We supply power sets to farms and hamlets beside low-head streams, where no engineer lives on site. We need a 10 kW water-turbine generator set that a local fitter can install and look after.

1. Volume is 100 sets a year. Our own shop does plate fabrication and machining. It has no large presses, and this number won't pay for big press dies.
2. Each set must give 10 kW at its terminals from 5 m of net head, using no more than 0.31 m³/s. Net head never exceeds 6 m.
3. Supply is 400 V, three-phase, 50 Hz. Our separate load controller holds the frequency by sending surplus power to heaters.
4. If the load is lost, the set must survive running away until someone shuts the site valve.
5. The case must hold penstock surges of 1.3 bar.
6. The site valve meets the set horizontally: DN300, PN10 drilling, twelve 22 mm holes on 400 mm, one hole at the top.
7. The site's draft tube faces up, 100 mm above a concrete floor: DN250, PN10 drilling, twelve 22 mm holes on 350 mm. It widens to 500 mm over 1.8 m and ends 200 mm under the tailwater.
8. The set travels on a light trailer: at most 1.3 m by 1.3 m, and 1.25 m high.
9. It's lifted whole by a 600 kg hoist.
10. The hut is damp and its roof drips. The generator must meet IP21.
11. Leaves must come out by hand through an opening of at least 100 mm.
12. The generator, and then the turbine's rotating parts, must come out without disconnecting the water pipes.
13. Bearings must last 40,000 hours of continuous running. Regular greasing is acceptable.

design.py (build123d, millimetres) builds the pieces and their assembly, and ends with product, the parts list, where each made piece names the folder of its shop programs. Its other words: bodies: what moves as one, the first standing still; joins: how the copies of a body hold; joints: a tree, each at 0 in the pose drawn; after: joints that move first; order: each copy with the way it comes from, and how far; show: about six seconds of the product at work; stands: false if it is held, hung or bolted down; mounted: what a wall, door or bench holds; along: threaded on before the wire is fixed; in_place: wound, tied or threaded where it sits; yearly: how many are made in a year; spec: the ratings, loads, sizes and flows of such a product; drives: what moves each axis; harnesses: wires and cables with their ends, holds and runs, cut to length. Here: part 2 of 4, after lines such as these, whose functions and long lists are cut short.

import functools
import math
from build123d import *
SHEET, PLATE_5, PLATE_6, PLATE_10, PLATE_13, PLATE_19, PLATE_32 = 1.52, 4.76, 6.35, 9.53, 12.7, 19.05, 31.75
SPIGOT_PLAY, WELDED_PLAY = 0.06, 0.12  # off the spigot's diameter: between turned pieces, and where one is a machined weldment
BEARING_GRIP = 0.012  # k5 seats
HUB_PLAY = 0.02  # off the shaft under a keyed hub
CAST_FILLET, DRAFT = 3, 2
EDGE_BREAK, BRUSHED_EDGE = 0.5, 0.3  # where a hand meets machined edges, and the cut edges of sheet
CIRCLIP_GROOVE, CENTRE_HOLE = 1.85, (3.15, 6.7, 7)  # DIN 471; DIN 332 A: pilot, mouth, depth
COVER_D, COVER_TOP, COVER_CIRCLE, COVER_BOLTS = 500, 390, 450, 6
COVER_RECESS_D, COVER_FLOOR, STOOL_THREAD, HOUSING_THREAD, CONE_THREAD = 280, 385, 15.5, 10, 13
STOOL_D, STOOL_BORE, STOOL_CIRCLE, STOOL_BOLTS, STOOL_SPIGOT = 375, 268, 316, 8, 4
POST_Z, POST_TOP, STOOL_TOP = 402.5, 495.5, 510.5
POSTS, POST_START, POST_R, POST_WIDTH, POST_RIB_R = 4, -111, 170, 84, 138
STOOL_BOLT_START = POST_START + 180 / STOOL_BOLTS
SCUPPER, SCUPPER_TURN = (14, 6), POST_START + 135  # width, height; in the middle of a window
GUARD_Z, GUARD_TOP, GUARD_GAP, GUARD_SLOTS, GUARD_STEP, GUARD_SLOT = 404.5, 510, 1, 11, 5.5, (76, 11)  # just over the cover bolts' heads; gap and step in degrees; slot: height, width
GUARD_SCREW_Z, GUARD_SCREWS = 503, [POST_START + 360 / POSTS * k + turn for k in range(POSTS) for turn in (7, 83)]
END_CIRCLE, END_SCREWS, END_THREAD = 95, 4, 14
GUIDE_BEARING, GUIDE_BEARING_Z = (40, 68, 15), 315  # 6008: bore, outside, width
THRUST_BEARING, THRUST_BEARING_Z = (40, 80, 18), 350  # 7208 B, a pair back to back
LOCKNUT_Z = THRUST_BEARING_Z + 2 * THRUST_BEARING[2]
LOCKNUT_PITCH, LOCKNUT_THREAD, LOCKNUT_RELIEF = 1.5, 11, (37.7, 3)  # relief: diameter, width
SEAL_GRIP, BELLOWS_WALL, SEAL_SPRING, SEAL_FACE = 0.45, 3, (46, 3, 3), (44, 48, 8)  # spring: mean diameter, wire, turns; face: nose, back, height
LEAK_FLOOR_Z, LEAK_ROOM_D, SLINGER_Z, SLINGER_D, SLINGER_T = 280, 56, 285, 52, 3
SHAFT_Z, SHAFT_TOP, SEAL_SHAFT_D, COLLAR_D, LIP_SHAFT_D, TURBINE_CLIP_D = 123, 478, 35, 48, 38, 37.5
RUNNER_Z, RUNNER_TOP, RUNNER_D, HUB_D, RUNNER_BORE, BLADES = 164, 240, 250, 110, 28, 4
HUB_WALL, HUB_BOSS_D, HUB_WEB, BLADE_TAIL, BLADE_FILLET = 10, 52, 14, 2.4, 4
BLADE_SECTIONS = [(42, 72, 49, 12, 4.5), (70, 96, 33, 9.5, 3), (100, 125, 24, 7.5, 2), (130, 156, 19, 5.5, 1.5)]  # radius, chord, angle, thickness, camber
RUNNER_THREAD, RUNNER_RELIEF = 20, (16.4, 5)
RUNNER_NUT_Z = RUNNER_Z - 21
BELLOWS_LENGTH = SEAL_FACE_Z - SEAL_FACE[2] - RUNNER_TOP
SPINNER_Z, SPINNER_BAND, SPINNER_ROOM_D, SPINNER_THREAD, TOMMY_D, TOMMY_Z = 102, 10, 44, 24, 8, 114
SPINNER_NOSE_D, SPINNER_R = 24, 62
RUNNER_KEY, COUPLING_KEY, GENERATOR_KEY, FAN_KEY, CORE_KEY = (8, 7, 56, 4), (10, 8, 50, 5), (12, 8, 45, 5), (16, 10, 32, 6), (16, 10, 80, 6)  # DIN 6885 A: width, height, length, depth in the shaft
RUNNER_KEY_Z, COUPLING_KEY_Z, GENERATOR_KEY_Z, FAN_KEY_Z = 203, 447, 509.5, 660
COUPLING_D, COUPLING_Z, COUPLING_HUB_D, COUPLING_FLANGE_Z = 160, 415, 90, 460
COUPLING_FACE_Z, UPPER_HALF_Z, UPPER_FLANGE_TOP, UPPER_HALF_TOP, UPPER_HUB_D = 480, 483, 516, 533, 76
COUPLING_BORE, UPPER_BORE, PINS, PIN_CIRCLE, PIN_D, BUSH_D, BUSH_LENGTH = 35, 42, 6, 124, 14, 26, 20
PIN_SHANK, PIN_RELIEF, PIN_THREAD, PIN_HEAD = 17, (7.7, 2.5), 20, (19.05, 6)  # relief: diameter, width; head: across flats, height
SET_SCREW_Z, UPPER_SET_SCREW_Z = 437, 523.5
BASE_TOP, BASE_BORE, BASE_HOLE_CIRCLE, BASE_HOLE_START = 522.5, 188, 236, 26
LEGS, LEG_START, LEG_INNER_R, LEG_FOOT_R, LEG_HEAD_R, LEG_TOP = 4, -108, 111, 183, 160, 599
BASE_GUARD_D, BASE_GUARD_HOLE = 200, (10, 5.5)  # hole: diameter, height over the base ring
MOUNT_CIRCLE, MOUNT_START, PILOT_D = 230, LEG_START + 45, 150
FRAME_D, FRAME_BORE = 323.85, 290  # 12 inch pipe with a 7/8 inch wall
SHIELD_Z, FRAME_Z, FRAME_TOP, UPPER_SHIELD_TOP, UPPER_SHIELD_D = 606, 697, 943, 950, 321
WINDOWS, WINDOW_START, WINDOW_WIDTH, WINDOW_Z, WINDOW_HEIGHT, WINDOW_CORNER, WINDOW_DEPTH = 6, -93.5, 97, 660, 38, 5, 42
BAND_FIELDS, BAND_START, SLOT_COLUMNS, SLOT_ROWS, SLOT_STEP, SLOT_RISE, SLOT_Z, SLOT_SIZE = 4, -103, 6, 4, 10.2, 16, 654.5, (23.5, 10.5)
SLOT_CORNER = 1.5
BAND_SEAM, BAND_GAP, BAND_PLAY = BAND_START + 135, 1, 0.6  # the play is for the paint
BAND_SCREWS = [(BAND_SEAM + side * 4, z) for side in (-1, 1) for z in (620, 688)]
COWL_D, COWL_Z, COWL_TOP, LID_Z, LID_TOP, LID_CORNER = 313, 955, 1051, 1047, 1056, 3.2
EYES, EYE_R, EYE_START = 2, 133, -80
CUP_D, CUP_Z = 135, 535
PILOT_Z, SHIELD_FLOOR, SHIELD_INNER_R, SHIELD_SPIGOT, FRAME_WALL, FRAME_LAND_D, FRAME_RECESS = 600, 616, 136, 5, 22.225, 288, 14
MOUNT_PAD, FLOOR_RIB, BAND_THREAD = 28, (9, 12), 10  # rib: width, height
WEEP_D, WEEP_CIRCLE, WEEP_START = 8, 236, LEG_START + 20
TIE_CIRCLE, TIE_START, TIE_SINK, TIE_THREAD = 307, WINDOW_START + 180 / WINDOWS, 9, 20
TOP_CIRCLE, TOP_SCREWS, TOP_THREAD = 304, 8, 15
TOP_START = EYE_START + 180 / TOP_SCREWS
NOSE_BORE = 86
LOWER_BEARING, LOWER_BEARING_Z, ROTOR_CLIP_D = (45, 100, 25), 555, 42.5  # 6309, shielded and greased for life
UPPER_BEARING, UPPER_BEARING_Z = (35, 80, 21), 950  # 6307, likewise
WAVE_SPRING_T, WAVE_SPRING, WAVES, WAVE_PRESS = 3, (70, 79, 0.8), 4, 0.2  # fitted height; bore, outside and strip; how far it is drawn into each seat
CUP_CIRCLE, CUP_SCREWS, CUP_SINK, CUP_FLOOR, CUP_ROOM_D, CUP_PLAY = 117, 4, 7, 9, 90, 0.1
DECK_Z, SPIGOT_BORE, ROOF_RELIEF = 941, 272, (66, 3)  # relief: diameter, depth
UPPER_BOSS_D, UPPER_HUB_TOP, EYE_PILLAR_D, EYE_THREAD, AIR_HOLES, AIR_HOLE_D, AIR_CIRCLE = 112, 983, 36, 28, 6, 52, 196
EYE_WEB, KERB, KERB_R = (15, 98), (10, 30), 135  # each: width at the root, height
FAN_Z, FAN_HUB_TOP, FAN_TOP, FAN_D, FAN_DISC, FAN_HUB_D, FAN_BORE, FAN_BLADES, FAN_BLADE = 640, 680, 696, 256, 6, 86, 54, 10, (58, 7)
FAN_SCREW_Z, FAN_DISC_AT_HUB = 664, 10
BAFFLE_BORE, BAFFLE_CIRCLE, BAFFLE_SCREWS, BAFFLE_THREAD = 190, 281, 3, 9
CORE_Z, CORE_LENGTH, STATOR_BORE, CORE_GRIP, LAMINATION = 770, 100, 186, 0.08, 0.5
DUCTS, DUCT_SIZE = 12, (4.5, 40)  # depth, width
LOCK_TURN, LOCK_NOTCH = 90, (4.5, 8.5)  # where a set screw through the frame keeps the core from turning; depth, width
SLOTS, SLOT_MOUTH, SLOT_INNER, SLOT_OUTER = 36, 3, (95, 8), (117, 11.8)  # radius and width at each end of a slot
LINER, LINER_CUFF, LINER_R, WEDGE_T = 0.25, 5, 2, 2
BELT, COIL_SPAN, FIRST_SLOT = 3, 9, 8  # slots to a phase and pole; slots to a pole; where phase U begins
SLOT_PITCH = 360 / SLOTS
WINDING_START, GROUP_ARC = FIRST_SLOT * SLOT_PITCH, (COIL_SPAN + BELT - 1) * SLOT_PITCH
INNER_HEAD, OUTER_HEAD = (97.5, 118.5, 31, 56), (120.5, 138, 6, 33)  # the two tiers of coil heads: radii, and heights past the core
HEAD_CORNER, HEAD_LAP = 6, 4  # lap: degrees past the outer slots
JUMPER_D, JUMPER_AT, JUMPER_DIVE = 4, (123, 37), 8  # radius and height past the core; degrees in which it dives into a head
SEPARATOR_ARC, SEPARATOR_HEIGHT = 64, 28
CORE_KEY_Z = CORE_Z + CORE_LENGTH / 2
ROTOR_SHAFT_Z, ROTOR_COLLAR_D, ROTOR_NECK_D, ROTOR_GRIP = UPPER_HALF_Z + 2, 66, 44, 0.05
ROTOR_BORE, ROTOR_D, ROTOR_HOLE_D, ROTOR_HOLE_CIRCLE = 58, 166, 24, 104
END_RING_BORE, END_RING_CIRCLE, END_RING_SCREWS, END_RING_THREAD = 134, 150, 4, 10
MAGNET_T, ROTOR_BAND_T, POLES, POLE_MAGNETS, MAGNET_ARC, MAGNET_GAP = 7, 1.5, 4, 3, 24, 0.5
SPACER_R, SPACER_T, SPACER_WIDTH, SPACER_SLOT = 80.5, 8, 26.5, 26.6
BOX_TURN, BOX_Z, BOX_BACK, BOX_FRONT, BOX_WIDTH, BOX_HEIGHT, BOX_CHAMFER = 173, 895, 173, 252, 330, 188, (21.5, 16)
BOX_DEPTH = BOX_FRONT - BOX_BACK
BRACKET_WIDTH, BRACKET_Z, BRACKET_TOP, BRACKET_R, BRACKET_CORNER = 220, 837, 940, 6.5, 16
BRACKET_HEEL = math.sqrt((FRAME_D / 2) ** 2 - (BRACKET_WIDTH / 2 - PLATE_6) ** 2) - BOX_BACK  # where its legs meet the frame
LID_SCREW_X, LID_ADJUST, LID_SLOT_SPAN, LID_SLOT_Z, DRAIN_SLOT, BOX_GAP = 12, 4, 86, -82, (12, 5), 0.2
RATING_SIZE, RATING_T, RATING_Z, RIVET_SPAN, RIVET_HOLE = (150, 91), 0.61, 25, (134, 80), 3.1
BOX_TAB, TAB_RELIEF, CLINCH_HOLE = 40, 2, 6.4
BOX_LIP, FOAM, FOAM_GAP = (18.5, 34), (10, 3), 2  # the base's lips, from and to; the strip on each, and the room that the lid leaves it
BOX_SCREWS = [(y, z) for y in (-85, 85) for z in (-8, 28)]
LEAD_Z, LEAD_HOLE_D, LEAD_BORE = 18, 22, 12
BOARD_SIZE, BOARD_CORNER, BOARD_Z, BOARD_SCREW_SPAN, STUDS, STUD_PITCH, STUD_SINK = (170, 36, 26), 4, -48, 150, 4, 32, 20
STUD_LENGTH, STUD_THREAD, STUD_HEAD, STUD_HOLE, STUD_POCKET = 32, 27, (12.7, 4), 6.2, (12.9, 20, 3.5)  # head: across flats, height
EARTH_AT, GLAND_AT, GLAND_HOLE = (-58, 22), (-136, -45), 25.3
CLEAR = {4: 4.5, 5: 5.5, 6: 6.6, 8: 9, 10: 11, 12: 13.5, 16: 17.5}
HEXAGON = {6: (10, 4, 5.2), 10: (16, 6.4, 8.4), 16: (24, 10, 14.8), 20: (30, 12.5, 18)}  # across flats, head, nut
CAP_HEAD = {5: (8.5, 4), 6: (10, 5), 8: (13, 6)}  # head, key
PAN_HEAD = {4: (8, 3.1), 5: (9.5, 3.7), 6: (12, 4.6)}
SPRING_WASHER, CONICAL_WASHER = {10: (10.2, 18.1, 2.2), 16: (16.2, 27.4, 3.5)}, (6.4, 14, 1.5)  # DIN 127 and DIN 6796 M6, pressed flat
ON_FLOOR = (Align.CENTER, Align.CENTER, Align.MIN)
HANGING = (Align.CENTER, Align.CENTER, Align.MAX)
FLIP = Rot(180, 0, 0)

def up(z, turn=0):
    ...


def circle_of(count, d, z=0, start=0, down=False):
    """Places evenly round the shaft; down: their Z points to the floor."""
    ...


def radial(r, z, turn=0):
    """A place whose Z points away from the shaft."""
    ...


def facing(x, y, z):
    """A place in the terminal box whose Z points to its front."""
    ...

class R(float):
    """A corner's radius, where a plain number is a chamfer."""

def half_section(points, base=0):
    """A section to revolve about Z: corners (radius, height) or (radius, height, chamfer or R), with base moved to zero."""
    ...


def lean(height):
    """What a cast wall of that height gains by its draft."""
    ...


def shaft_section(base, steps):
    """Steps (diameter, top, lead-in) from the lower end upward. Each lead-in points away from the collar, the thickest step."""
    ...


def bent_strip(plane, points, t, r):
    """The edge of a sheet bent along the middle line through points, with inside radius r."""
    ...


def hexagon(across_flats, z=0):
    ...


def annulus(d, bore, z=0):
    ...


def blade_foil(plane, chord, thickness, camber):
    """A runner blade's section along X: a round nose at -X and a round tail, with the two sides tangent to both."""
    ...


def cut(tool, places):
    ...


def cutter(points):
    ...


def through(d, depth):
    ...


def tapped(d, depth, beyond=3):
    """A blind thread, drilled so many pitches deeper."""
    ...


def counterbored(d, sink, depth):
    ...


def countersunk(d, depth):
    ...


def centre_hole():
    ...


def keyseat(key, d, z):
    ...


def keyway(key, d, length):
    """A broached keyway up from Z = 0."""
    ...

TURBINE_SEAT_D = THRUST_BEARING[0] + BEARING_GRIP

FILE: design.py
TURBINE_STEPS = {
    "runner thread": (RUNNER_THREAD, RUNNER_Z - 2, 1.6),
    "runner relief": (RUNNER_RELIEF[0], RUNNER_Z - 2 + RUNNER_RELIEF[1], 0),
    "runner seat": (RUNNER_BORE - HUB_PLAY, RUNNER_TOP, 1),
    "seal land": (SEAL_SHAFT_D, SLINGER_Z + SLINGER_T, 1),
    "guide seat": (TURBINE_SEAT_D, GUIDE_BEARING_Z + GUIDE_BEARING[2], 1),
    "collar": (COLLAR_D, THRUST_BEARING_Z, 0.5),
    "thrust seat": (TURBINE_SEAT_D, LOCKNUT_Z - LOCKNUT_RELIEF[1], 0),
    "locknut relief": (LOCKNUT_RELIEF[0], LOCKNUT_Z, 0),
    "locknut thread": (THRUST_BEARING[0], LOCKNUT_Z + LOCKNUT_THREAD, 1),
    "lip land": (LIP_SHAFT_D, COUPLING_Z, 0.5),
    "coupling seat": (COUPLING_BORE - HUB_PLAY, SHAFT_TOP, 1)}


def make_turbine_shaft():
    with BuildPart() as shaft:
        revolve(shaft_section(SHAFT_Z, list(TURBINE_STEPS.values())), Axis.Z)
        extrude(annulus(COLLAR_D, TURBINE_CLIP_D, GUIDE_BEARING_Z - SHAFT_Z), -CIRCLIP_GROOVE, mode=Mode.SUBTRACT)
        keyseat(RUNNER_KEY, RUNNER_BORE, RUNNER_KEY_Z - SHAFT_Z)
        keyseat(COUPLING_KEY, COUPLING_BORE, COUPLING_KEY_Z - SHAFT_Z)
        cut(centre_hole(), [FLIP, up(SHAFT_TOP - SHAFT_Z)])
    return shaft.part


def blade_planes():
    """Where the sections of the blade on +X lie, with their sizes."""
    return [(Plane((r, 0, (RUNNER_TOP - RUNNER_Z) / 2 + 1), x_dir=Vector(0, 1, 0).rotate(Axis.X, -angle), z_dir=(-1, 0, 0)), (chord, t, camber))
            for r, chord, angle, t, camber in BLADE_SECTIONS]


@functools.cache
def bladed_hub(low, high):
    """The solid hub between two heights, with its blades at their cast length."""
    with BuildPart() as blade:
        loft([blade_foil(plane, *sizes) for plane, sizes in blade_planes()])
    with BuildPart() as hub:
        with Locations(up(low, 180 / BLADES)):
            Cylinder(HUB_D / 2, high - low, align=ON_FLOOR)
        with PolarLocations(0, BLADES):
            add(blade.part)
        fillet([edge for edge in hub.edges().filter_by(GeomType.BSPLINE) if abs(math.hypot((edge @ 0.5).X, (edge @ 0.5).Y) - HUB_D / 2) < 0.01], BLADE_FILLET)
    return hub.part


def hub_pocket(low=0):
    """The ring that is cored out of the hub from below."""
    roof, inner, outer = RUNNER_TOP - RUNNER_Z - HUB_WEB, HUB_BOSS_D / 2, HUB_D / 2 - HUB_WALL
    slope = lean(roof) / roof
    return half_section([(inner + slope * low, low), (outer - slope * low, low), (outer - lean(roof), roof, R(CAST_FILLET)), (inner + lean(roof), roof, R(CAST_FILLET))])


def make_runner():  # fixed-blade propeller, clockwise from above
    height, bore = RUNNER_TOP - RUNNER_Z, RUNNER_BORE / 2
    with BuildPart() as runner:
        add(bladed_hub(0, height))
        Cylinder(RUNNER_D / 2, height, rotation=(0, 0, 180 / BLADES), align=ON_FLOOR, mode=Mode.INTERSECT)
        revolve(hub_pocket(), Axis.Z, mode=Mode.SUBTRACT)
        cut(cutter([(bore + 0.5, 0), (bore, -0.5), (bore, 0.5 - height), (bore + 0.5, -height)]), [up(height)])
        keyway(RUNNER_KEY, RUNNER_BORE, height)
    return runner.part


def make_spinner():  # jams the runner nut; a tommy bar goes through its cross hole
    top, floor, room, nose = RUNNER_Z - 0.5 - SPINNER_Z, RUNNER_NUT_Z - SPINNER_Z, SPINNER_ROOM_D / 2, (SPINNER_NOSE_D / 2, 0)
    with BuildPart() as spinner:
        with BuildSketch(Plane.XZ):
            with BuildLine():
                Polyline((HUB_D / 2, top - SPINNER_BAND), (HUB_D / 2, top), (room, top), (room, floor), (0, floor), (0, 0), nose)
                RadiusArc(nose, (HUB_D / 2, top - SPINNER_BAND), -SPINNER_R)
            make_face()
        revolve(axis=Axis.Z)
        cut(tapped(RUNNER_THREAD, SPINNER_THREAD, 2), [up(floor)])
        cut(through(TOMMY_D, HUB_D), [radial(HUB_D / 2, TOMMY_Z - SPINNER_Z)])
    return spinner.part


def make_slinger():
    with BuildPart() as slinger:
        extrude(annulus(SLINGER_D, SEAL_SHAFT_D - 1), SLINGER_T)
    return slinger.part


# ---- Coupling, stool and generator base ----

def make_lower_coupling_half():
    top, bore, hub, r = COUPLING_FACE_Z - COUPLING_Z, COUPLING_BORE / 2, COUPLING_HUB_D / 2, COUPLING_D / 2
    with BuildPart() as half:
        revolve(half_section([(bore, COUPLING_Z, 0.3), (hub, COUPLING_Z, 1), (hub, COUPLING_FLANGE_Z, R(CAST_FILLET)), (r, COUPLING_FLANGE_Z, 1),
                              (r, COUPLING_FACE_Z, 1), (bore, COUPLING_FACE_Z, 1)], COUPLING_Z), Axis.Z)
        keyway(COUPLING_KEY, COUPLING_BORE, top)
        cut(cutter([(BUSH_D / 2 + 1, 0), (BUSH_D / 2, -1), (BUSH_D / 2, COUPLING_FLANGE_Z - COUPLING_FACE_Z)]), circle_of(PINS, PIN_CIRCLE, top, 180 / PINS))
        cut(through(8, hub - bore), [radial(hub, SET_SCREW_Z - COUPLING_Z)])
    return half.part


def make_upper_coupling_half():
    bore, hub, r = UPPER_BORE / 2, UPPER_HUB_D / 2, COUPLING_D / 2
    with BuildPart() as half:
        revolve(half_section([(bore, UPPER_HALF_Z, 1), (r, UPPER_HALF_Z, 1), (r, UPPER_FLANGE_TOP, 1), (hub, UPPER_FLANGE_TOP, R(CAST_FILLET)),
                              (hub, UPPER_HALF_TOP, 1), (bore, UPPER_HALF_TOP, 0.3)], UPPER_HALF_Z), Axis.Z)
        keyway(GENERATOR_KEY, UPPER_BORE, UPPER_HALF_TOP - UPPER_HALF_Z)
        cut(tapped(10, PIN_THREAD), circle_of(PINS, PIN_CIRCLE, 0, 180 / PINS, down=True))
        cut(through(8, hub - bore), [radial(hub, UPPER_SET_SCREW_Z - UPPER_HALF_Z)])
    return half.part


def make_coupling_pin():  # screwed up to its shoulder into the upper half; it comes out downward with its bush, through a window of the stool
    neck, (flats, head), (relief, width) = UPPER_HALF_Z - COUPLING_FACE_Z + BUSH_LENGTH, PIN_HEAD, PIN_RELIEF
    with BuildPart() as pin:
        revolve(half_section([(0, -PIN_SHANK), (5, -PIN_SHANK, 1), (5, -width), (relief / 2, -width), (relief / 2, 0), (PIN_D / 2, 0, 0.3), (PIN_D / 2, neck), (0, neck)]), Axis.Z)
        extrude(hexagon(flats, neck), head)
    return pin.part


def stool_ring(thickness, bore, spigot_d=0, skim=0, under=0):
    """A ring's section, with a spigot under it. skim: stock on top; under: stock on the seat and round the spigot. The chamfers are larger by as much."""
    r = (spigot_d - WELDED_PLAY) / 2 + under
    spigot = [(bore / 2, -STOOL_SPIGOT), (r, -STOOL_SPIGOT, 0.5 + under), (r, -under)] if spigot_d else [(bore / 2, 0)]
    return half_section([*spigot, (STOOL_D / 2, -under, 1 + under), (STOOL_D / 2, thickness, 1 + skim), (bore / 2, thickness)])


def scupper():
    """The roof of the channel by which water leaves the stool, between two bolts"""
    width, height = SCUPPER
    with BuildSketch(Plane.XY.offset(height)) as sketch:
        with PolarLocations((STOOL_D + STOOL_BORE) / 4, 1, SCUPPER_TURN - STOOL_BOLT_START):
            Rectangle((STOOL_D - STOOL_BORE) / 2 + 2 * width, width)
    return sketch.sketch


def make_stool_lower_ring():
    t = POST_Z - COVER_TOP
    with BuildPart() as ring:
        revolve(stool_ring(t, STOOL_BORE, COVER_RECESS_D), Axis.Z)
        cut(through(CLEAR[10], t), circle_of(STOOL_BOLTS, STOOL_CIRCLE, t))
        extrude(scupper(), -t, mode=Mode.SUBTRACT)
    return ring.part


def make_stool_upper_ring():
    t = STOOL_TOP - POST_TOP
    with BuildPart() as ring:
        revolve(stool_ring(t, STOOL_BORE), Axis.Z)
        cut(through(10, t), circle_of(STOOL_BOLTS, STOOL_CIRCLE, t))
        cut(tapped(5, BAND_THREAD), [radial(STOOL_D / 2, GUARD_SCREW_Z - POST_TOP, turn - STOOL_BOLT_START) for turn in GUARD_SCREWS])
    return ring.part


def make_stool_post():
    """Slotted guards close the windows between the posts."""
    with BuildPart() as post:
        with BuildSketch(Plane.YZ):
            Rectangle(POST_WIDTH, POST_TOP - POST_Z, align=(Align.CENTER, Align.MIN))
        extrude(amount=PLATE_13)
    return post.part


def make_stool_rib():
    with BuildPart() as rib:
        with BuildSketch(Plane.XZ):
            Rectangle(POST_R - POST_RIB_R, POST_TOP - POST_Z, align=Align.MIN)
        extrude(amount=PLATE_13 / 2, both=True)
    return rib.part


def make_stool_guard():
    """Closes one window of the stool. It is screwed to the upper ring, and the posts' corners back it."""
    r, height, middle = STOOL_D / 2, GUARD_TOP - GUARD_Z, (360 / POSTS - GUARD_GAP) / 2
    with BuildPart() as slot:
        with BuildSketch():
            SlotOverall(*GUARD_SLOT)
        extrude(amount=3 * SHEET, both=True)
    with BuildPart() as guard:
        revolve(half_section([(r, 0), (r + SHEET, 0), (r + SHEET, height), (r, height)]), Axis.Z, 2 * middle)
        cut(slot.part, [radial(r, (POST_Z + POST_TOP) / 2 - GUARD_Z, middle + GUARD_STEP * (k - (GUARD_SLOTS - 1) / 2)) for k in range(GUARD_SLOTS)])
        cut(through(CLEAR[5], 3 * SHEET), [radial(r + 2 * SHEET, GUARD_SCREW_Z - GUARD_Z, turn - POST_START - GUARD_GAP / 2) for turn in GUARD_SCREWS[:2]])
    return guard.part


def make_base_ring():
    t = BASE_TOP - STOOL_TOP
    with BuildPart() as ring:
        revolve(stool_ring(t, BASE_BORE, STOOL_BORE), Axis.Z)
        cut(through(CLEAR[10], t + STOOL_SPIGOT), circle_of(STOOL_BOLTS, STOOL_CIRCLE, t, STOOL_BOLT_START) + circle_of(LEGS, BASE_HOLE_CIRCLE, t, BASE_HOLE_START))
    return ring.part


def make_base_leg():
    height = LEG_TOP - BASE_TOP
    with BuildPart() as leg:
        with BuildSketch(Plane.XZ):
            Polygon((0, 0), (LEG_FOOT_R - LEG_INNER_R, 0), (LEG_HEAD_R - LEG_INNER_R, height), (0, height), align=None)
        extrude(amount=PLATE_32 / 2, both=True)
    return leg.part


def make_base_guard():  # keeps hands from the coupling; a key reaches the upper half's set screw through its hole
    d, z = BASE_GUARD_HOLE
    with BuildPart() as guard:
        extrude(annulus(BASE_GUARD_D, BASE_GUARD_D - 2 * SHEET), LEG_TOP - BASE_TOP)
        cut(through(d, 3 * SHEET), [radial(BASE_GUARD_D / 2 + SHEET, z)])
    return guard.part


def make_base_plate():
    t = SHIELD_Z - LEG_TOP
    with BuildPart() as plate:
        extrude(annulus(FRAME_D, PILOT_D), t)
        cut(through(CLEAR[10], t), circle_of(LEGS, MOUNT_CIRCLE, t))
        cut(through(CLEAR[10], t), circle_of(LEGS, WEEP_CIRCLE, t, WEEP_START - MOUNT_START))  # under the shield's weep holes
    return plate.part


# ---- Generator ----

def shield_room(top):
    """The lower shield's inside up to that height, as cast: four pockets between the centre pad, the ribs and the pads for the mounting threads."""
    floor, (rib_width, rib) = SHIELD_FLOOR - SHIELD_Z, FLOOR_RIB
    wall = SHIELD_INNER_R - lean(FRAME_Z - SHIELD_FLOOR - rib)
    with BuildPart() as room:
        revolve(half_section([(0, floor + rib), (wall, floor + rib, R(CAST_FILLET)), (wall + lean(top - floor - rib), top), (0, top)]), Axis.Z)
        with BuildSketch(Plane.XY.offset(floor + rib)) as pockets:
            Circle(wall - CAST_FILLET - 1)
            Circle(CUP_D / 2 + 2, mode=Mode.SUBTRACT)
            with PolarLocations(MOUNT_CIRCLE / 2, LEGS, MOUNT_START):
                Rectangle(MOUNT_CIRCLE / 2, rib_width, align=(Align.MAX, Align.CENTER), mode=Mode.SUBTRACT)
            with PolarLocations(MOUNT_CIRCLE / 2 + MOUNT_PAD / 2, LEGS, MOUNT_START):
                SlotCenterToCenter(MOUNT_PAD, MOUNT_PAD, mode=Mode.SUBTRACT)
            fillet(pockets.vertices(), 2 * CAST_FILLET)
        extrude(amount=-rib, taper=DRAFT)
        fillet(room.edges().group_by(Axis.Z)[0], CAST_FILLET)
    return room.part


def shield_windows(past=0):
    """The six openings through the lower shield's wall, carried on so far past it."""
    with BuildPart() as windows:
        with BuildSketch(*[Plane(place * Plane.YZ.location) for place in circle_of(WINDOWS, FRAME_D + 2 * past, WINDOW_Z - SHIELD_Z, WINDOW_START)]):
            RectangleRounded(WINDOW_WIDTH, WINDOW_HEIGHT, WINDOW_CORNER)
        extrude(amount=-WINDOW_DEPTH - past)
    return windows.part


def make_lower_shield():
    """The fan chamber with its outlet windows. The spigot below centres the bearing cup and holds the bearing down."""
    r, spigot, pilot, nose, top = FRAME_D / 2, (FRAME_BORE - SPIGOT_PLAY) / 2, (PILOT_D - SPIGOT_PLAY) / 2, (LOWER_BEARING[1] - SPIGOT_PLAY) / 2, FRAME_Z + SHIELD_SPIGOT
    low, hole = LOWER_BEARING_Z + LOWER_BEARING[2] + CUP_PLAY, FAN_BORE / 2 + 1
    with BuildPart() as shield:
        revolve(half_section([(hole, SHIELD_Z), (NOSE_BORE / 2, SHIELD_Z), (NOSE_BORE / 2, low), (nose, low, 1), (nose, PILOT_Z), (pilot, PILOT_Z, 1), (pilot, SHIELD_Z), (r, SHIELD_Z), (r, FRAME_Z),
                              (spigot, FRAME_Z), (spigot, top, 0.5), (hole, top)], SHIELD_Z), Axis.Z)
        add(shield_room(top - SHIELD_Z), mode=Mode.SUBTRACT)
        add(shield_windows(), mode=Mode.SUBTRACT)
        cut(counterbored(8, TIE_SINK, FRAME_Z - SHIELD_Z), circle_of(WINDOWS, TIE_CIRCLE, 0, TIE_START, down=True))
        cut(through(10, SHIELD_FLOOR - SHIELD_Z + FLOOR_RIB[1]), circle_of(LEGS, MOUNT_CIRCLE, 0, MOUNT_START, down=True))
        cut(through(WEEP_D, SHIELD_FLOOR - SHIELD_Z), circle_of(LEGS, WEEP_CIRCLE, 0, WEEP_START, down=True))  # a weep hole in each pocket
        cut(tapped(6, END_THREAD), circle_of(CUP_SCREWS, CUP_CIRCLE, PILOT_Z - SHIELD_Z, down=True))
        cut(tapped(5, BAND_THREAD), [radial(r, z - SHIELD_Z, turn) for turn, z in BAND_SCREWS])
        cut(tapped(4, BAFFLE_THREAD), circle_of(BAFFLE_SCREWS, BAFFLE_CIRCLE, top - SHIELD_Z, WINDOW_START))
    return shield.part


def make_bearing_cup():
    """Carries the generator's drive-end bearing, and with it the rotor's weight."""
    seat, floor, hole = LOWER_BEARING[1] / 2, CUP_Z + CUP_FLOOR, LOWER_BEARING[0] / 2 + 1
    with BuildPart() as cup:
        revolve(half_section([(hole, CUP_Z), (CUP_D / 2, CUP_Z, R(CAST_FILLET)), (CUP_D / 2, PILOT_Z, 0.5), (seat, PILOT_Z, 1), (seat, LOWER_BEARING_Z), (CUP_ROOM_D / 2, LOWER_BEARING_Z),
                              (CUP_ROOM_D / 2, floor, R(CAST_FILLET)), (hole, floor)], CUP_Z), Axis.Z)
        cut(counterbored(6, CUP_SINK, PILOT_Z - CUP_Z), circle_of(CUP_SCREWS, CUP_CIRCLE, down=True))
    return cup.part


def make_air_baffle():  # leads the air into the eye of the fan
    with BuildPart() as baffle:
        extrude(annulus(FRAME_BORE - 0.6, BAFFLE_BORE), SHEET)
        cut(through(CLEAR[4], SHEET), circle_of(BAFFLE_SCREWS, BAFFLE_CIRCLE, SHEET))
    return baffle.part


def vent_turns():
    """The columns of slots, from the band's seam."""
    return [BAND_START - BAND_SEAM + 360 / BAND_FIELDS * f + SLOT_STEP * (c - (SLOT_COLUMNS - 1) / 2) for f in range(BAND_FIELDS) for c in range(SLOT_COLUMNS)]


def vent_rows():
    return [SLOT_Z - SHIELD_Z + SLOT_RISE * (k - (SLOT_ROWS - 1) / 2) for k in range(SLOT_ROWS)]


def make_vent_band():
    """A slotted strip rolled round the lower shield; its butt seam lies on +X, where the screws draw it onto the shield."""
    r = (FRAME_D + BAND_PLAY) / 2 + SHEET
    with BuildPart() as slot:
        with BuildSketch():
            RectangleRounded(*SLOT_SIZE[::-1], SLOT_CORNER)
        extrude(amount=3 * SHEET, both=True)
    with BuildPart() as band:
        extrude(annulus(2 * r, FRAME_D + BAND_PLAY), FRAME_Z - SHIELD_Z)
        Box(FRAME_D, BAND_GAP, FRAME_Z - SHIELD_Z, align=(Align.MIN, Align.CENTER, Align.MIN), mode=Mode.SUBTRACT)
        cut(slot.part, [radial(r, z, turn) for turn in vent_turns() for z in vent_rows()])
        inside, outside = band.faces().sort_by(SortBy.AREA)[-2:]
        chamfer([*outside.edges(), *inside.outer_wire().edges()], BRUSHED_EDGE)
        cut(through(CLEAR[5], 3 * SHEET), [radial(r + SHEET, z - SHIELD_Z, turn - BAND_SEAM) for turn, z in BAND_SCREWS])
    return band.part


def make_frame():
    """Bored all through; the core is pressed down onto the land."""
    r, bore, land = FRAME_D / 2, FRAME_BORE / 2, FRAME_LAND_D / 2
    with BuildPart() as frame:
        revolve(half_section([(bore, FRAME_Z, 0.5), (r, FRAME_Z, 0.5), (r, FRAME_TOP, 1), (bore, FRAME_TOP, 1), (bore, CORE_Z), (land, CORE_Z),
                              (land, FRAME_Z + FRAME_RECESS), (bore, FRAME_Z + FRAME_RECESS)], FRAME_Z), Axis.Z)
        cut(tapped(8, TIE_THREAD), circle_of(WINDOWS, TIE_CIRCLE, 0, TIE_START, down=True))
        cut(tapped(6, TOP_THREAD), circle_of(TOP_SCREWS, TOP_CIRCLE, FRAME_TOP - FRAME_Z, TOP_START))
        cut(through(LEAD_HOLE_D, 25), [radial(r + 1, BOX_Z + LEAD_Z - FRAME_Z, BOX_TURN)])
        cut(through(8, 25), [radial(r + 1, CORE_KEY_Z - FRAME_Z, LOCK_TURN)])
    return frame.part


def slot_corners(inset):
    """One stator slot, so far inside its sides and floor."""
    (r0, w0), (r1, w1) = SLOT_INNER, SLOT_OUTER
    return [(r0, inset - w0 / 2), (r1 - inset, inset - w1 / 2), (r1 - inset, w1 / 2 - inset), (r0, w0 / 2 - inset)]


def slot_shape(inset):
    with BuildSketch() as sketch:
        Polygon(*slot_corners(inset), align=None)
        fillet(sketch.vertices().group_by(Axis.X)[-1], LINER_R - inset)
    return sketch.sketch


def make_stator_core(d=FRAME_BORE + CORE_GRIP):  # laminations with air ducts in their backs
    slot = slot_shape(0)
    with BuildPart() as core:
        with BuildSketch():
            Circle(d / 2)
            Circle(STATOR_BORE / 2, mode=Mode.SUBTRACT)
            with PolarLocations(0, SLOTS):
                add(slot, mode=Mode.SUBTRACT)
            with PolarLocations(STATOR_BORE / 2, SLOTS):
                Rectangle(2 * (SLOT_INNER[0] + 1) - STATOR_BORE, SLOT_MOUTH, mode=Mode.SUBTRACT)
            with PolarLocations(FRAME_BORE / 2, DUCTS, 180 / DUCTS):
                RectangleRounded(2 * DUCT_SIZE[0], DUCT_SIZE[1], 2, mode=Mode.SUBTRACT)
            with PolarLocations(FRAME_BORE / 2, 1, LOCK_TURN):
                RectangleRounded(2 * LOCK_NOTCH[0], LOCK_NOTCH[1], 0.5, mode=Mode.SUBTRACT)
        extrude(amount=CORE_LENGTH)
    return core.part


def make_slot_liner():
    with BuildPart() as liner:
        extrude(slot_shape(0), CORE_LENGTH + 2 * LINER_CUFF)
        extrude(slot_shape(LINER), CORE_LENGTH + 2 * LINER_CUFF, mode=Mode.SUBTRACT)
    return liner.part


def make_slot_wedge():  # driven in over the conductors, behind the tooth tips
    with BuildPart() as wedge:
        with BuildSketch(Plane.YZ):
            Rectangle(SLOT_INNER[1] - 2 * LINER, CORE_LENGTH + 2 * LINER_CUFF, align=(Align.CENTER, Align.MIN))
        extrude(amount=WEDGE_T)
    return wedge.part


def coil_head(head):
    """The end turns of a group of three concentric coils, taped into one bundle above Z = 0."""
    r0, r1, z0, z1 = head
    with BuildPart() as part:
        with BuildSketch(Plane.XZ.rotated((0, 0, -HEAD_LAP))):
            with Locations((r0, z0)):
                RectangleRounded(r1 - r0, z1 - z0, HEAD_CORNER, align=Align.MIN)
        revolve(axis=Axis.Z, revolution_arc=GROUP_ARC + 2 * HEAD_LAP)
        fillet([edge for end in part.faces().sort_by(SortBy.AREA).filter_by(GeomType.PLANE)[:2] for edge in end.edges()], HEAD_CORNER / 3)
    return part.part


def coil_group(head):
    """Six coil sides with their heads at both ends. The sides of an outer group are cranked outward past the inner groups."""
    r0, r1, z0, z1 = head
    with BuildSketch() as bar:
        add(slot_shape(LINER))
        split(bisect_by=Plane.YZ.offset(SLOT_INNER[0] + WEDGE_T))
    with BuildPart() as side:
        extrude(bar.sketch, CORE_LENGTH / 2 + (z0 + 1 if head == OUTER_HEAD else z0 + HEAD_CORNER))
        if head == OUTER_HEAD:
            revolve(side.faces().sort_by(Axis.Z)[-1], Axis((INNER_HEAD[1], 0, CORE_LENGTH / 2 + z0 + 1), (0, 1, 0)), 90)
            extrude(side.faces().sort_by(Axis.X)[-1], (r0 + r1) / 2 - INNER_HEAD[1])
    with BuildPart() as group:
        add(up(CORE_LENGTH / 2) * coil_head(head))
        with Locations(*[up(0, SLOT_PITCH * (pole * COIL_SPAN + k)) for pole in range(2) for k in range(BELT)]):
            add(side.part)
        mirror(about=Plane.XY)
    return group.part


def make_phase_winding():  # single layer in two tiers: an inner and an outer group in series, 25 conductors of 3 x 1.18 a slot; warm, about 435 V idle and 400 V at 14.4 A into a resistive load
    r, z = JUMPER_AT
    round_to = lambda radius, height, turn: Vector(radius, 0, CORE_LENGTH / 2 + height).rotate(Axis.Z, turn)
    with BuildPart() as phase:
        add(coil_group(INNER_HEAD))
        add(up(0, 180) * coil_group(OUTER_HEAD))
        with BuildLine():
            jumper = ThreePointArc(round_to(r, z, GROUP_ARC), round_to(r, z, (GROUP_ARC + 180) / 2), round_to(r, z, 180))
            TangentArc(jumper @ 0, round_to(INNER_HEAD[1] - JUMPER_D, z + 3, GROUP_ARC - JUMPER_DIVE), tangent=-(jumper % 0))
            TangentArc(jumper @ 1, round_to(r + 3, OUTER_HEAD[3] - JUMPER_D, 180 + JUMPER_DIVE), tangent=jumper % 1)
        with BuildSketch(Plane(jumper @ 0.5, z_dir=jumper % 0.5)):
            Circle(JUMPER_D / 2)
        sweep()
    return phase.part


def make_phase_separator():  # between an outer head and the coil sides of the other two phases
    r = OUTER_HEAD[0]
    with BuildPart() as separator:
        revolve(half_section([(r - LINER, 0), (r, 0), (r, SEPARATOR_HEIGHT), (r - LINER, SEPARATOR_HEIGHT)]), Axis.Z, SEPARATOR_ARC)
    return separator.part


ROTOR_STEPS = {
    "coupling seat": (UPPER_BORE - HUB_PLAY, UPPER_HALF_TOP, 1),
    "lower seat": (LOWER_BEARING[0] + BEARING_GRIP, LOWER_BEARING_Z + LOWER_BEARING[2], 0.5),
    "fan seat": (FAN_BORE - HUB_PLAY, FAN_HUB_TOP, 0.5),
    "collar": (ROTOR_COLLAR_D, CORE_Z, 0.5),
    "core seat": (ROTOR_BORE + ROTOR_GRIP, CORE_Z + CORE_LENGTH, 1),
    "neck": (ROTOR_NECK_D, UPPER_BEARING_Z, 0.5),
    "upper seat": (UPPER_BEARING[0] + BEARING_GRIP, UPPER_BEARING_Z + UPPER_BEARING[2] + 1, 1)}


def make_rotor_shaft():
    with BuildPart() as shaft:
        revolve(shaft_section(ROTOR_SHAFT_Z, list(ROTOR_STEPS.values())), Axis.Z)
        extrude(annulus(FAN_BORE, ROTOR_CLIP_D, LOWER_BEARING_Z - ROTOR_SHAFT_Z), -CIRCLIP_GROOVE, mode=Mode.SUBTRACT)
        cut(centre_hole(), [FLIP, up(ROTOR_STEPS["upper seat"][1] - ROTOR_SHAFT_Z)])
        keyseat(GENERATOR_KEY, UPPER_BORE, GENERATOR_KEY_Z - ROTOR_SHAFT_Z)
        keyseat(FAN_KEY, FAN_BORE, FAN_KEY_Z - ROTOR_SHAFT_Z)
        keyseat(CORE_KEY, ROTOR_BORE, CORE_KEY_Z - ROTOR_SHAFT_Z)
    return shaft.part


def end_ring_holes():
    return circle_of(END_RING_SCREWS, END_RING_CIRCLE, CORE_LENGTH) + circle_of(END_RING_SCREWS, END_RING_CIRCLE, down=True)


def make_rotor_core():  # the magnets' yoke, with air holes
    with BuildPart() as core:
        revolve(half_section([(ROTOR_BORE / 2, 0, 1), (ROTOR_D / 2, 0), (ROTOR_D / 2, CORE_LENGTH), (ROTOR_BORE / 2, CORE_LENGTH, 1)]), Axis.Z)
        keyway(CORE_KEY, ROTOR_BORE, CORE_LENGTH)
        cut(through(ROTOR_HOLE_D, CORE_LENGTH), circle_of(POLES, ROTOR_HOLE_CIRCLE, CORE_LENGTH, 180 / POLES))
        cut(tapped(5, END_RING_THREAD), end_ring_holes())
        with PolarLocations(SPACER_R, POLES):
            Box(SPACER_T, SPACER_SLOT, CORE_LENGTH, align=(Align.MIN, Align.CENTER, Align.MIN), mode=Mode.SUBTRACT)
    return core.part


def make_pole_spacer():  # stands in a slot of the core; each pole's magnets are set between two
    with BuildPart() as spacer:
        with BuildSketch(Plane.YZ):
            Rectangle(SPACER_WIDTH, CORE_LENGTH, align=(Align.CENTER, Align.MIN))
        extrude(amount=SPACER_T)
    return spacer.part


def make_end_ring():  # keeps the magnets in place endwise, and is drilled for balance
    with BuildPart() as ring:
        extrude(annulus(ROTOR_D + 2 * MAGNET_T, END_RING_BORE), PLATE_5)
        cut(through(CLEAR[5], PLATE_5), circle_of(END_RING_SCREWS, END_RING_CIRCLE, PLATE_5))
    return ring.part


def make_magnet():  # grade N38SH, magnetised radially; three alike make a pole, north and south in turn
    r = ROTOR_D / 2
    with BuildPart() as magnet:
        revolve(half_section([(r, 0), (r + MAGNET_T, 0), (r + MAGNET_T, CORE_LENGTH), (r, CORE_LENGTH)]), Axis.Z, MAGNET_ARC - MAGNET_GAP)
    return magnet.part


def make_rotor_band():  # holds the magnets at runaway speed
    bore = ROTOR_D + 2 * MAGNET_T
    with BuildPart() as band:
        extrude(annulus(bore + 2 * ROTOR_BAND_T, bore + 0.06), CORE_LENGTH)
    return band.part


def make_fan_casting():  # radial blades on a disc, which thickens toward the hub so that the hub feeds the blades' roots as they freeze
    hub, height, (length, width) = FAN_HUB_D / 2, FAN_HUB_TOP - FAN_Z, FAN_BLADE
    with BuildPart() as fan:
        revolve(half_section([(0, 0), (FAN_D / 2, 0), (FAN_D / 2, FAN_DISC), (hub + lean(height - FAN_DISC_AT_HUB), FAN_DISC_AT_HUB, R(CAST_FILLET)), (hub, height), (0, height)]), Axis.Z)
        with BuildSketch(Plane.XY.offset(FAN_DISC)):
            with PolarLocations((FAN_D - length) / 2 - CAST_FILLET - 1, FAN_BLADES, 180 / FAN_BLADES):
                SlotOverall(length, width)
        extrude(amount=FAN_TOP - FAN_Z - FAN_DISC, taper=1.5)
        fillet(fan.edges(Select.NEW).filter_by_position(Axis.Z, FAN_DISC, FAN_DISC_AT_HUB), CAST_FILLET)
    return fan.part


def make_fan():
    height, bore, hub = FAN_HUB_TOP - FAN_Z, FAN_BORE / 2, FAN_HUB_D / 2
    with BuildPart() as fan:
        add(make_fan_casting())
        cut(cutter([(bore + 1, 0), (bore, -1), (bore, 1 - height), (bore + 1, -height)]), [up(height)])
        keyway(FAN_KEY, FAN_BORE, height)
        cut(through(8, hub + 2 - bore), [radial(hub + 2, FAN_SCREW_Z - FAN_Z)])
    return fan.part


def upper_shield_deck(rim, under):
    """The deck as cast, with the bearing's hub and the lifting eyes' pillars, which a web holds apart. A kerb keeps the cowl's drips from the air holes"""
    deck, hub, pillar, (web_width, web) = UPPER_SHIELD_TOP - FRAME_TOP, UPPER_BOSS_D / 2, EYE_PILLAR_D / 2, EYE_WEB
    hub_top, top = UPPER_HUB_TOP - FRAME_TOP, LID_TOP - SHEET - FRAME_TOP
    with BuildPart() as part:
        revolve(half_section([(0, under), (rim, under), (rim, deck), (hub + lean(hub_top - deck), deck), (hub, hub_top, R(CAST_FILLET)), (0, hub_top)]).rotate(Axis.Z, 90), Axis.Z)
        with BuildSketch(Plane.XZ):
            with Locations((KERB_R, deck)):
                Trapezoid(*KERB, 90 - DRAFT, align=(Align.CENTER, Align.MIN))
        revolve(axis=Axis.Z)
        with Locations(*circle_of(EYES, 2 * EYE_R, deck)):
            Cone(pillar + lean(top - deck) * 0.6, pillar, top - deck, align=ON_FLOOR)
        with BuildSketch(Plane.YZ):
            with Locations((0, deck)):
                Trapezoid(web_width, web, 90 - 0.6 * DRAFT, align=(Align.CENTER, Align.MIN))
        extrude(amount=EYE_R, both=True)
        root = lambda at: math.hypot(at.X, at.Y) < rim - 1 and (at.Z < deck + 1 or abs(at.X) < KERB_R / 2 and abs(at.Y) < web_width)
        fillet([edge for edge in part.edges().filter_by_position(Axis.Z, deck - 1, hub_top + 1) if root(edge @ 0.5)], CAST_FILLET)
        cut(cutter([(AIR_HOLE_D / 2, 0), (AIR_HOLE_D / 2 - (deck - under) * math.tan(math.radians(DRAFT)), under - deck)]), circle_of(AIR_HOLES, AIR_CIRCLE, deck, 180 / AIR_HOLES))
    return part.part


def roof_relief():
    """The corners of the cored room over the rotor's end."""
    r, z = ROOF_RELIEF[0] / 2, UPPER_BEARING_Z + UPPER_BEARING[2] + WAVE_SPRING_T + ROOF_RELIEF[1] - FRAME_TOP
    return [(r, z, R(2)), (0, z)]

def make_upper_shield():
    """Only its rim is outside the cowl. The bearing floats in its seat, under the wave washer."""
    rim, spigot, seat, under = UPPER_SHIELD_D / 2, (FRAME_BORE - SPIGOT_PLAY) / 2, UPPER_BEARING[1] / 2, DECK_Z - FRAME_TOP
    roof, deck, top = UPPER_BEARING_Z + UPPER_BEARING[2] + WAVE_SPRING_T - FRAME_TOP, UPPER_SHIELD_TOP - FRAME_TOP, LID_TOP - SHEET - FRAME_TOP
    with BuildPart() as shield:
        add(upper_shield_deck(rim, under))
        extrude(annulus(FRAME_D, 2 * spigot), under, mode=Mode.SUBTRACT)
        chamfer(shield.edges().filter_by(GeomType.CIRCLE).group_by(SortBy.RADIUS)[-1], EDGE_BREAK)
        revolve(half_section([(SPIGOT_BORE / 2, under), (SPIGOT_BORE / 2, -SHIELD_SPIGOT, 0.5), (spigot, -SHIELD_SPIGOT, 0.5), (spigot, under)]), Axis.Z)
        revolve(half_section([(0, under), (seat + 1, under), (seat, under + 1), (seat, roof), (ROOF_RELIEF[0] / 2, roof), *roof_relief()]), Axis.Z, mode=Mode.SUBTRACT)
        cut(countersunk(6, deck), circle_of(TOP_SCREWS, TOP_CIRCLE, deck, TOP_START - EYE_START))
        cut(tapped(16, EYE_THREAD), circle_of(EYES, 2 * EYE_R, top))
    return shield.part


def make_cowl():
    with BuildPart() as cowl:
        extrude(annulus(COWL_D, COWL_D - 2 * SHEET), COWL_TOP - COWL_Z)
    return cowl.part


def make_cowl_lid():
    height, r = LID_TOP - LID_Z, COWL_D / 2 + SHEET / 2
    with BuildPart() as lid:
        revolve(bent_strip(Plane.XZ, [(0, height - SHEET / 2), (r, height - SHEET / 2), (r, 0)], SHEET, LID_CORNER), Axis.Z)
        cut(through(CLEAR[16], SHEET), circle_of(EYES, 2 * EYE_R, height))
    return lid.part


# ---- Terminal box: bracket, base and lid have their origin in the middle of the box's back ----

def make_box_bracket():
    y, t = (BRACKET_WIDTH - PLATE_6) / 2, PLATE_6
    with BuildPart() as bracket:
        extrude(bent_strip(Plane.XY.offset(BRACKET_Z - BOX_Z), [(BRACKET_HEEL, -y), (-t / 2, -y), (-t / 2, y), (BRACKET_HEEL, y)], t, BRACKET_R), BRACKET_TOP - BRACKET_Z, dir=(0, 0, 1))
        chamfer(bracket.edges().filter_by(Axis.Y).group_by(Axis.X)[0].group_by(Axis.Z)[-1], BRACKET_CORNER)
        cut(through(LEAD_HOLE_D, t), [facing(0, 0, LEAD_Z)])
        cut(through(6, t), [facing(0, *at) for at in [*BOX_SCREWS, EARTH_AT]])
        cut(through(5, t), board_screw_places(0))
    return bracket.part


def base_flange():
    """Root, knee and tip of the base's upper flange, which lies behind the lid's cut corners and ends in a lip under the lid."""
    z = BOX_HEIGHT / 2 - SHEET
    return (SHEET / 2, z - BOX_CHAMFER[1]), *((x, z - FOAM_GAP - SHEET / 2) for x in BOX_LIP)


def make_box_base():
    """The back, with two slanted flanges and a tab at each side."""
    t, y, flange = SHEET, BOX_WIDTH / 2 - 1.5 * SHEET, base_flange()
    with BuildPart() as base:
        extrude(bent_strip(Plane.XZ, [*((x, -z) for x, z in flange[::-1]), *flange], t, t), y, both=True)
        with Locations((0, -y, 0), (0, y, 0)):  # bend reliefs
            Box(4 * t, 6 * t, BOX_TAB + 2 * TAB_RELIEF, mode=Mode.SUBTRACT)
        extrude(bent_strip(Plane.XY, [(2 * LID_SCREW_X, -y), (t / 2, -y), (t / 2, y), (2 * LID_SCREW_X, y)], t, t), BOX_TAB / 2, both=True)
        cut(through(CLINCH_HOLE, BOX_WIDTH), [Pos(LID_SCREW_X, BOX_WIDTH / 2, 0) * Rot(-90, 0, 0)])
        cut(through(LEAD_HOLE_D, t), [facing(t, 0, LEAD_Z)])
        cut(through(GLAND_HOLE, t), [facing(t, *GLAND_AT)])  # gland hole M25
        cut(through(CLEAR[6], t), [facing(t, *at) for at in [*BOX_SCREWS, EARTH_AT]])
        cut(through(CLEAR[5], t), board_screw_places(t))
    return base.part


def make_box_lid():
    t, (run, rise) = SHEET, BOX_CHAMFER
    x, y, z, flat = BOX_DEPTH - t / 2, BOX_WIDTH / 2, BOX_HEIGHT / 2, BOX_DEPTH - 2 * t
    with BuildPart() as lid:
        extrude(bent_strip(Plane.XY, [(run, t / 2 - y), (x, t / 2 - y), (x, y - t / 2), (run, y - t / 2)], t, t), z - 2 * t - BOX_GAP, both=True)
        extrude(bent_strip(Plane.XZ, [(run, t / 2 - z), (x, t / 2 - z), (x, z - t / 2), (run, z - t / 2)], t, t), y - 2 * t - BOX_GAP, both=True)
        with BuildSketch(Plane.XZ.offset(-y), Plane.XZ.offset(y - t)):
            Polygon((0, rise - z), (run, -z), (flat, -z), (flat, z), (run, z), (0, z - rise), align=None)
        extrude(amount=t)
        with BuildSketch(Plane.XY.offset(-z), Plane.XY.offset(z - t)):
            with Locations((run, 0)):
                Rectangle(flat - run, BOX_WIDTH - 2 * (t + BOX_GAP), align=(Align.MIN, Align.CENTER))
        extrude(amount=t)
        free = lambda at: at.X < run + t or at.X < flat - t and abs(at.Y) > y - t / 2  # the rim, and the sides' outer corners
        chamfer([edge for edge in lid.edges() if edge.length > 2 * t and free(edge @ 0.5)], BRUSHED_EDGE)
        with BuildSketch(Plane.YZ.offset(BOX_DEPTH)):  # drain slots
            with Locations((-LID_SLOT_SPAN / 2, LID_SLOT_Z), (LID_SLOT_SPAN / 2, LID_SLOT_Z)):
                SlotOverall(*DRAIN_SLOT, rotation=90)
        extrude(amount=-t, mode=Mode.SUBTRACT)
        with BuildSketch(Plane.XZ):
            with Locations((LID_SCREW_X + LID_ADJUST / 2, 0)):
                SlotCenterToCenter(LID_ADJUST, CLEAR[5])
        extrude(amount=y, both=True, mode=Mode.SUBTRACT)
        cut(through(RIVET_HOLE, t), rivet_places(BOX_DEPTH))
    return lid.part


def rivet_places(x, z=RATING_Z):
    return [facing(x, i * RIVET_SPAN[0] / 2, z + k * RIVET_SPAN[1] / 2) for i in (-1, 1) for k in (-1, 1)]


def stud_places(x, z=BOARD_Z):
    return [facing(x, STUD_PITCH * (k - (STUDS - 1) / 2), z) for k in range(STUDS)]


def board_screw_places(x, z=BOARD_Z):
    return [facing(x, side * BOARD_SCREW_SPAN / 2, z) for side in (-1, 1)]


def make_rating_plate():
    with BuildPart() as plate:
        with BuildSketch(Plane.YZ):
            RectangleRounded(*RATING_SIZE, 1.5)
        extrude(amount=RATING_T)
        cut(through(RIVET_HOLE, RATING_T), rivet_places(RATING_T, 0))
    return plate.part


def make_terminal_board():  # the pockets behind keep the studs' heads from turning, 16 clear of the box for the voltage at runaway
    length, width, t = BOARD_SIZE
    with BuildPart() as board:
        with BuildSketch(Plane.YZ):
            RectangleRounded(length, width, BOARD_CORNER)
        extrude(amount=t)
        with BuildSketch(Plane.YZ):
            with GridLocations(STUD_PITCH, 0, STUDS, 1):
                RectangleRounded(*STUD_POCKET)
        extrude(amount=STUD_SINK, mode=Mode.SUBTRACT)
        cut(through(STUD_HOLE, t), stud_places(t, 0))
        cut(through(CLEAR[5], t), board_screw_places(t, 0))
    return board.part


def make_terminal_stud():  # stud M6
    with BuildPart() as stud:
        revolve(half_section([(0, 0), (3, 0), (3, STUD_LENGTH, 0.6), (0, STUD_LENGTH)]), Axis.Z)
        extrude(hexagon(STUD_HEAD[0]), -STUD_HEAD[1])
    return stud.part


# ---- Standard parts ----

def shank(d, length):
    return half_section([(0, -length), (d / 2, -length, 0.6), (d / 2, 0), (0, 0)])


def hex_blank(across_flats, height, bore=0):
    """The chamfered round that a hexagon is cut from."""
    r, edge = across_flats / 2, 0.08 * across_flats
    return half_section([(bore / 2, 0), (r - 0.01, 0), (1.2 * r, edge), (1.2 * r, height - edge), (r - 0.01, height), (bore / 2, height)])


@functools.cache
def make_hex_bolt(d, length):
    flats, head, _ = HEXAGON[d]
    with BuildPart() as bolt:
        revolve(hex_blank(flats, head), Axis.Z)
        extrude(hexagon(flats), head, mode=Mode.INTERSECT)
        revolve(shank(d, length), Axis.Z)
    return bolt.part


@functools.cache
def make_nut(d):
    flats, _, height = HEXAGON[d]
    with BuildPart() as nut:
        revolve(hex_blank(flats, height, d), Axis.Z)
        extrude(hexagon(flats), height, mode=Mode.INTERSECT)
    return nut.part


@functools.cache
def make_cap_screw(d, length):
    head, key = CAP_HEAD[d]
    with BuildPart() as screw:
        revolve(half_section([(0, 0), (head / 2, 0), (head / 2, d, 0.09 * d), (0, d)]), Axis.Z)
        revolve(shank(d, length), Axis.Z)
        extrude(hexagon(key, d), -0.55 * d, mode=Mode.SUBTRACT)
    return screw.part


@functools.cache
def make_countersunk_screw(d, length):
    with BuildPart() as screw:
        revolve(half_section([(0, -length), (d / 2, -length, 0.1 * d), (d / 2, -0.62 * d), (1.12 * d, 0), (0, 0)]), Axis.Z)
        extrude(hexagon(CAP_HEAD[d][1] - 1), -0.44 * d, mode=Mode.SUBTRACT)
    return screw.part


@functools.cache
def make_pan_screw(d, length):
    head, height = PAN_HEAD[d]
    with BuildPart() as screw:
        Cylinder(head / 2, height, align=ON_FLOOR)
        fillet(screw.edges().sort_by(Axis.Z)[-1], 0.52 * height)
        revolve(shank(d, length), Axis.Z)
        with Locations(up(height), up(height, 90)):
            Box(d, 0.2 * d, 0.6 * height, align=HANGING, mode=Mode.SUBTRACT)
    return screw.part


@functools.cache
def make_set_screw(d, length):
    with BuildPart() as screw:
        revolve(shank(d, length), Axis.Z)
        extrude(hexagon(d / 2), -3.9, mode=Mode.SUBTRACT)
    return screw.part


def make_threaded_rod(d, length):
    with BuildPart() as rod:
        revolve(shank(d, length), Axis.Z)
    return rod.part


@functools.cache
def make_ring(bore, d, height):
    """Washers, bushes, seals and bearing rings."""
    with BuildPart() as ring:
        extrude(annulus(d, bore), height)
    return ring.part


@functools.cache
def make_spring_washer(d=10):
    bore, outside, t = SPRING_WASHER[d]
    with BuildPart() as washer:
        extrude(annulus(outside, bore), t)
        Box(outside, t / 2, t, align=(Align.MIN, Align.CENTER, Align.MIN), mode=Mode.SUBTRACT)
    return washer.part


def make_wave_washer():
    """Pressed to 3 from a free 5, it loads the bearing with about 280 N."""
    bore, outside, t = WAVE_SPRING
    swing = (WAVE_SPRING_T - t) / 2 + WAVE_PRESS
    height = lambda turn: (WAVE_SPRING_T - t) / 2 + swing * math.cos(math.radians(WAVES * turn))
    rims = [Edge.make_spline([Vector(d / 2, 0, height(turn)).rotate(Axis.Z, turn) for turn in range(0, 360, 15)], periodic=True) for d in (bore, outside)]
    with BuildPart() as washer:
        extrude(Face.make_surface_from_curves(*rims), t, dir=(0, 0, 1))
    return washer.part


def make_inner_ring(bore, d, width):  # a bearing is drawn as two plain rings, without balls, cage or shields
    return make_ring(bore, bore + 0.32 * (d - bore), width)


def make_outer_ring(bore, d, width):
    return make_ring(bore + 0.32 * (d - bore) + 0.6, d, width)


def make_o_ring(bore, cord):
    with BuildPart() as ring:
        Torus((bore + cord) / 2, cord / 2)
    return ring.part


def make_circlip(bore):
    with BuildPart() as clip:
        extrude(annulus(bore + 10, bore), -1.75)
        Box(bore, 4, 4, align=(Align.MIN, Align.CENTER, Align.CENTER), mode=Mode.SUBTRACT)
    return clip.part


def make_bore_circlip(d):
    with BuildPart() as clip:
        extrude(annulus(d, d - 12), 1.25, both=True)
        Box(d, 8, 4, align=(Align.MIN, Align.CENTER, Align.CENTER), mode=Mode.SUBTRACT)
    return clip.part


@functools.cache
def make_key(key):
    width, height, length, _ = key
    with BuildPart() as part:
        with BuildSketch():
            SlotOverall(length, width)
        extrude(amount=height)
    return part.part


def make_locknut():
    with BuildPart() as nut:
        revolve(half_section([(20, 0), (25, 0), (29, 2.3), (29, 9), (20, 9)]), Axis.Z)
        with PolarLocations(29, 4):
            Box(5, 6, 9, align=ON_FLOOR, mode=Mode.SUBTRACT)
    return nut.part


def make_seal_bellows():
    """Grips the shaft, seats the spring at both ends, and cups the carbon face."""
    r, t, top, back = SEAL_SHAFT_D / 2 - SEAL_GRIP, BELLOWS_WALL, BELLOWS_LENGTH, SEAL_FACE[1] / 2
    with BuildPart() as bellows:
        revolve(half_section([(r, 0), (back + 2, 0), (back + 2, t), (r + t, t), (r + t, top / 2), (r + t + 1, top / 2 + 1), (r + t + 1, top - t), (back + 2, top - t), (back + 2, top + 4),
                              (back, top + 4), (back, top), (r + 2, top), (r + 2, top / 2 + 2), (r, top / 2)]), Axis.Z)
    return bellows.part
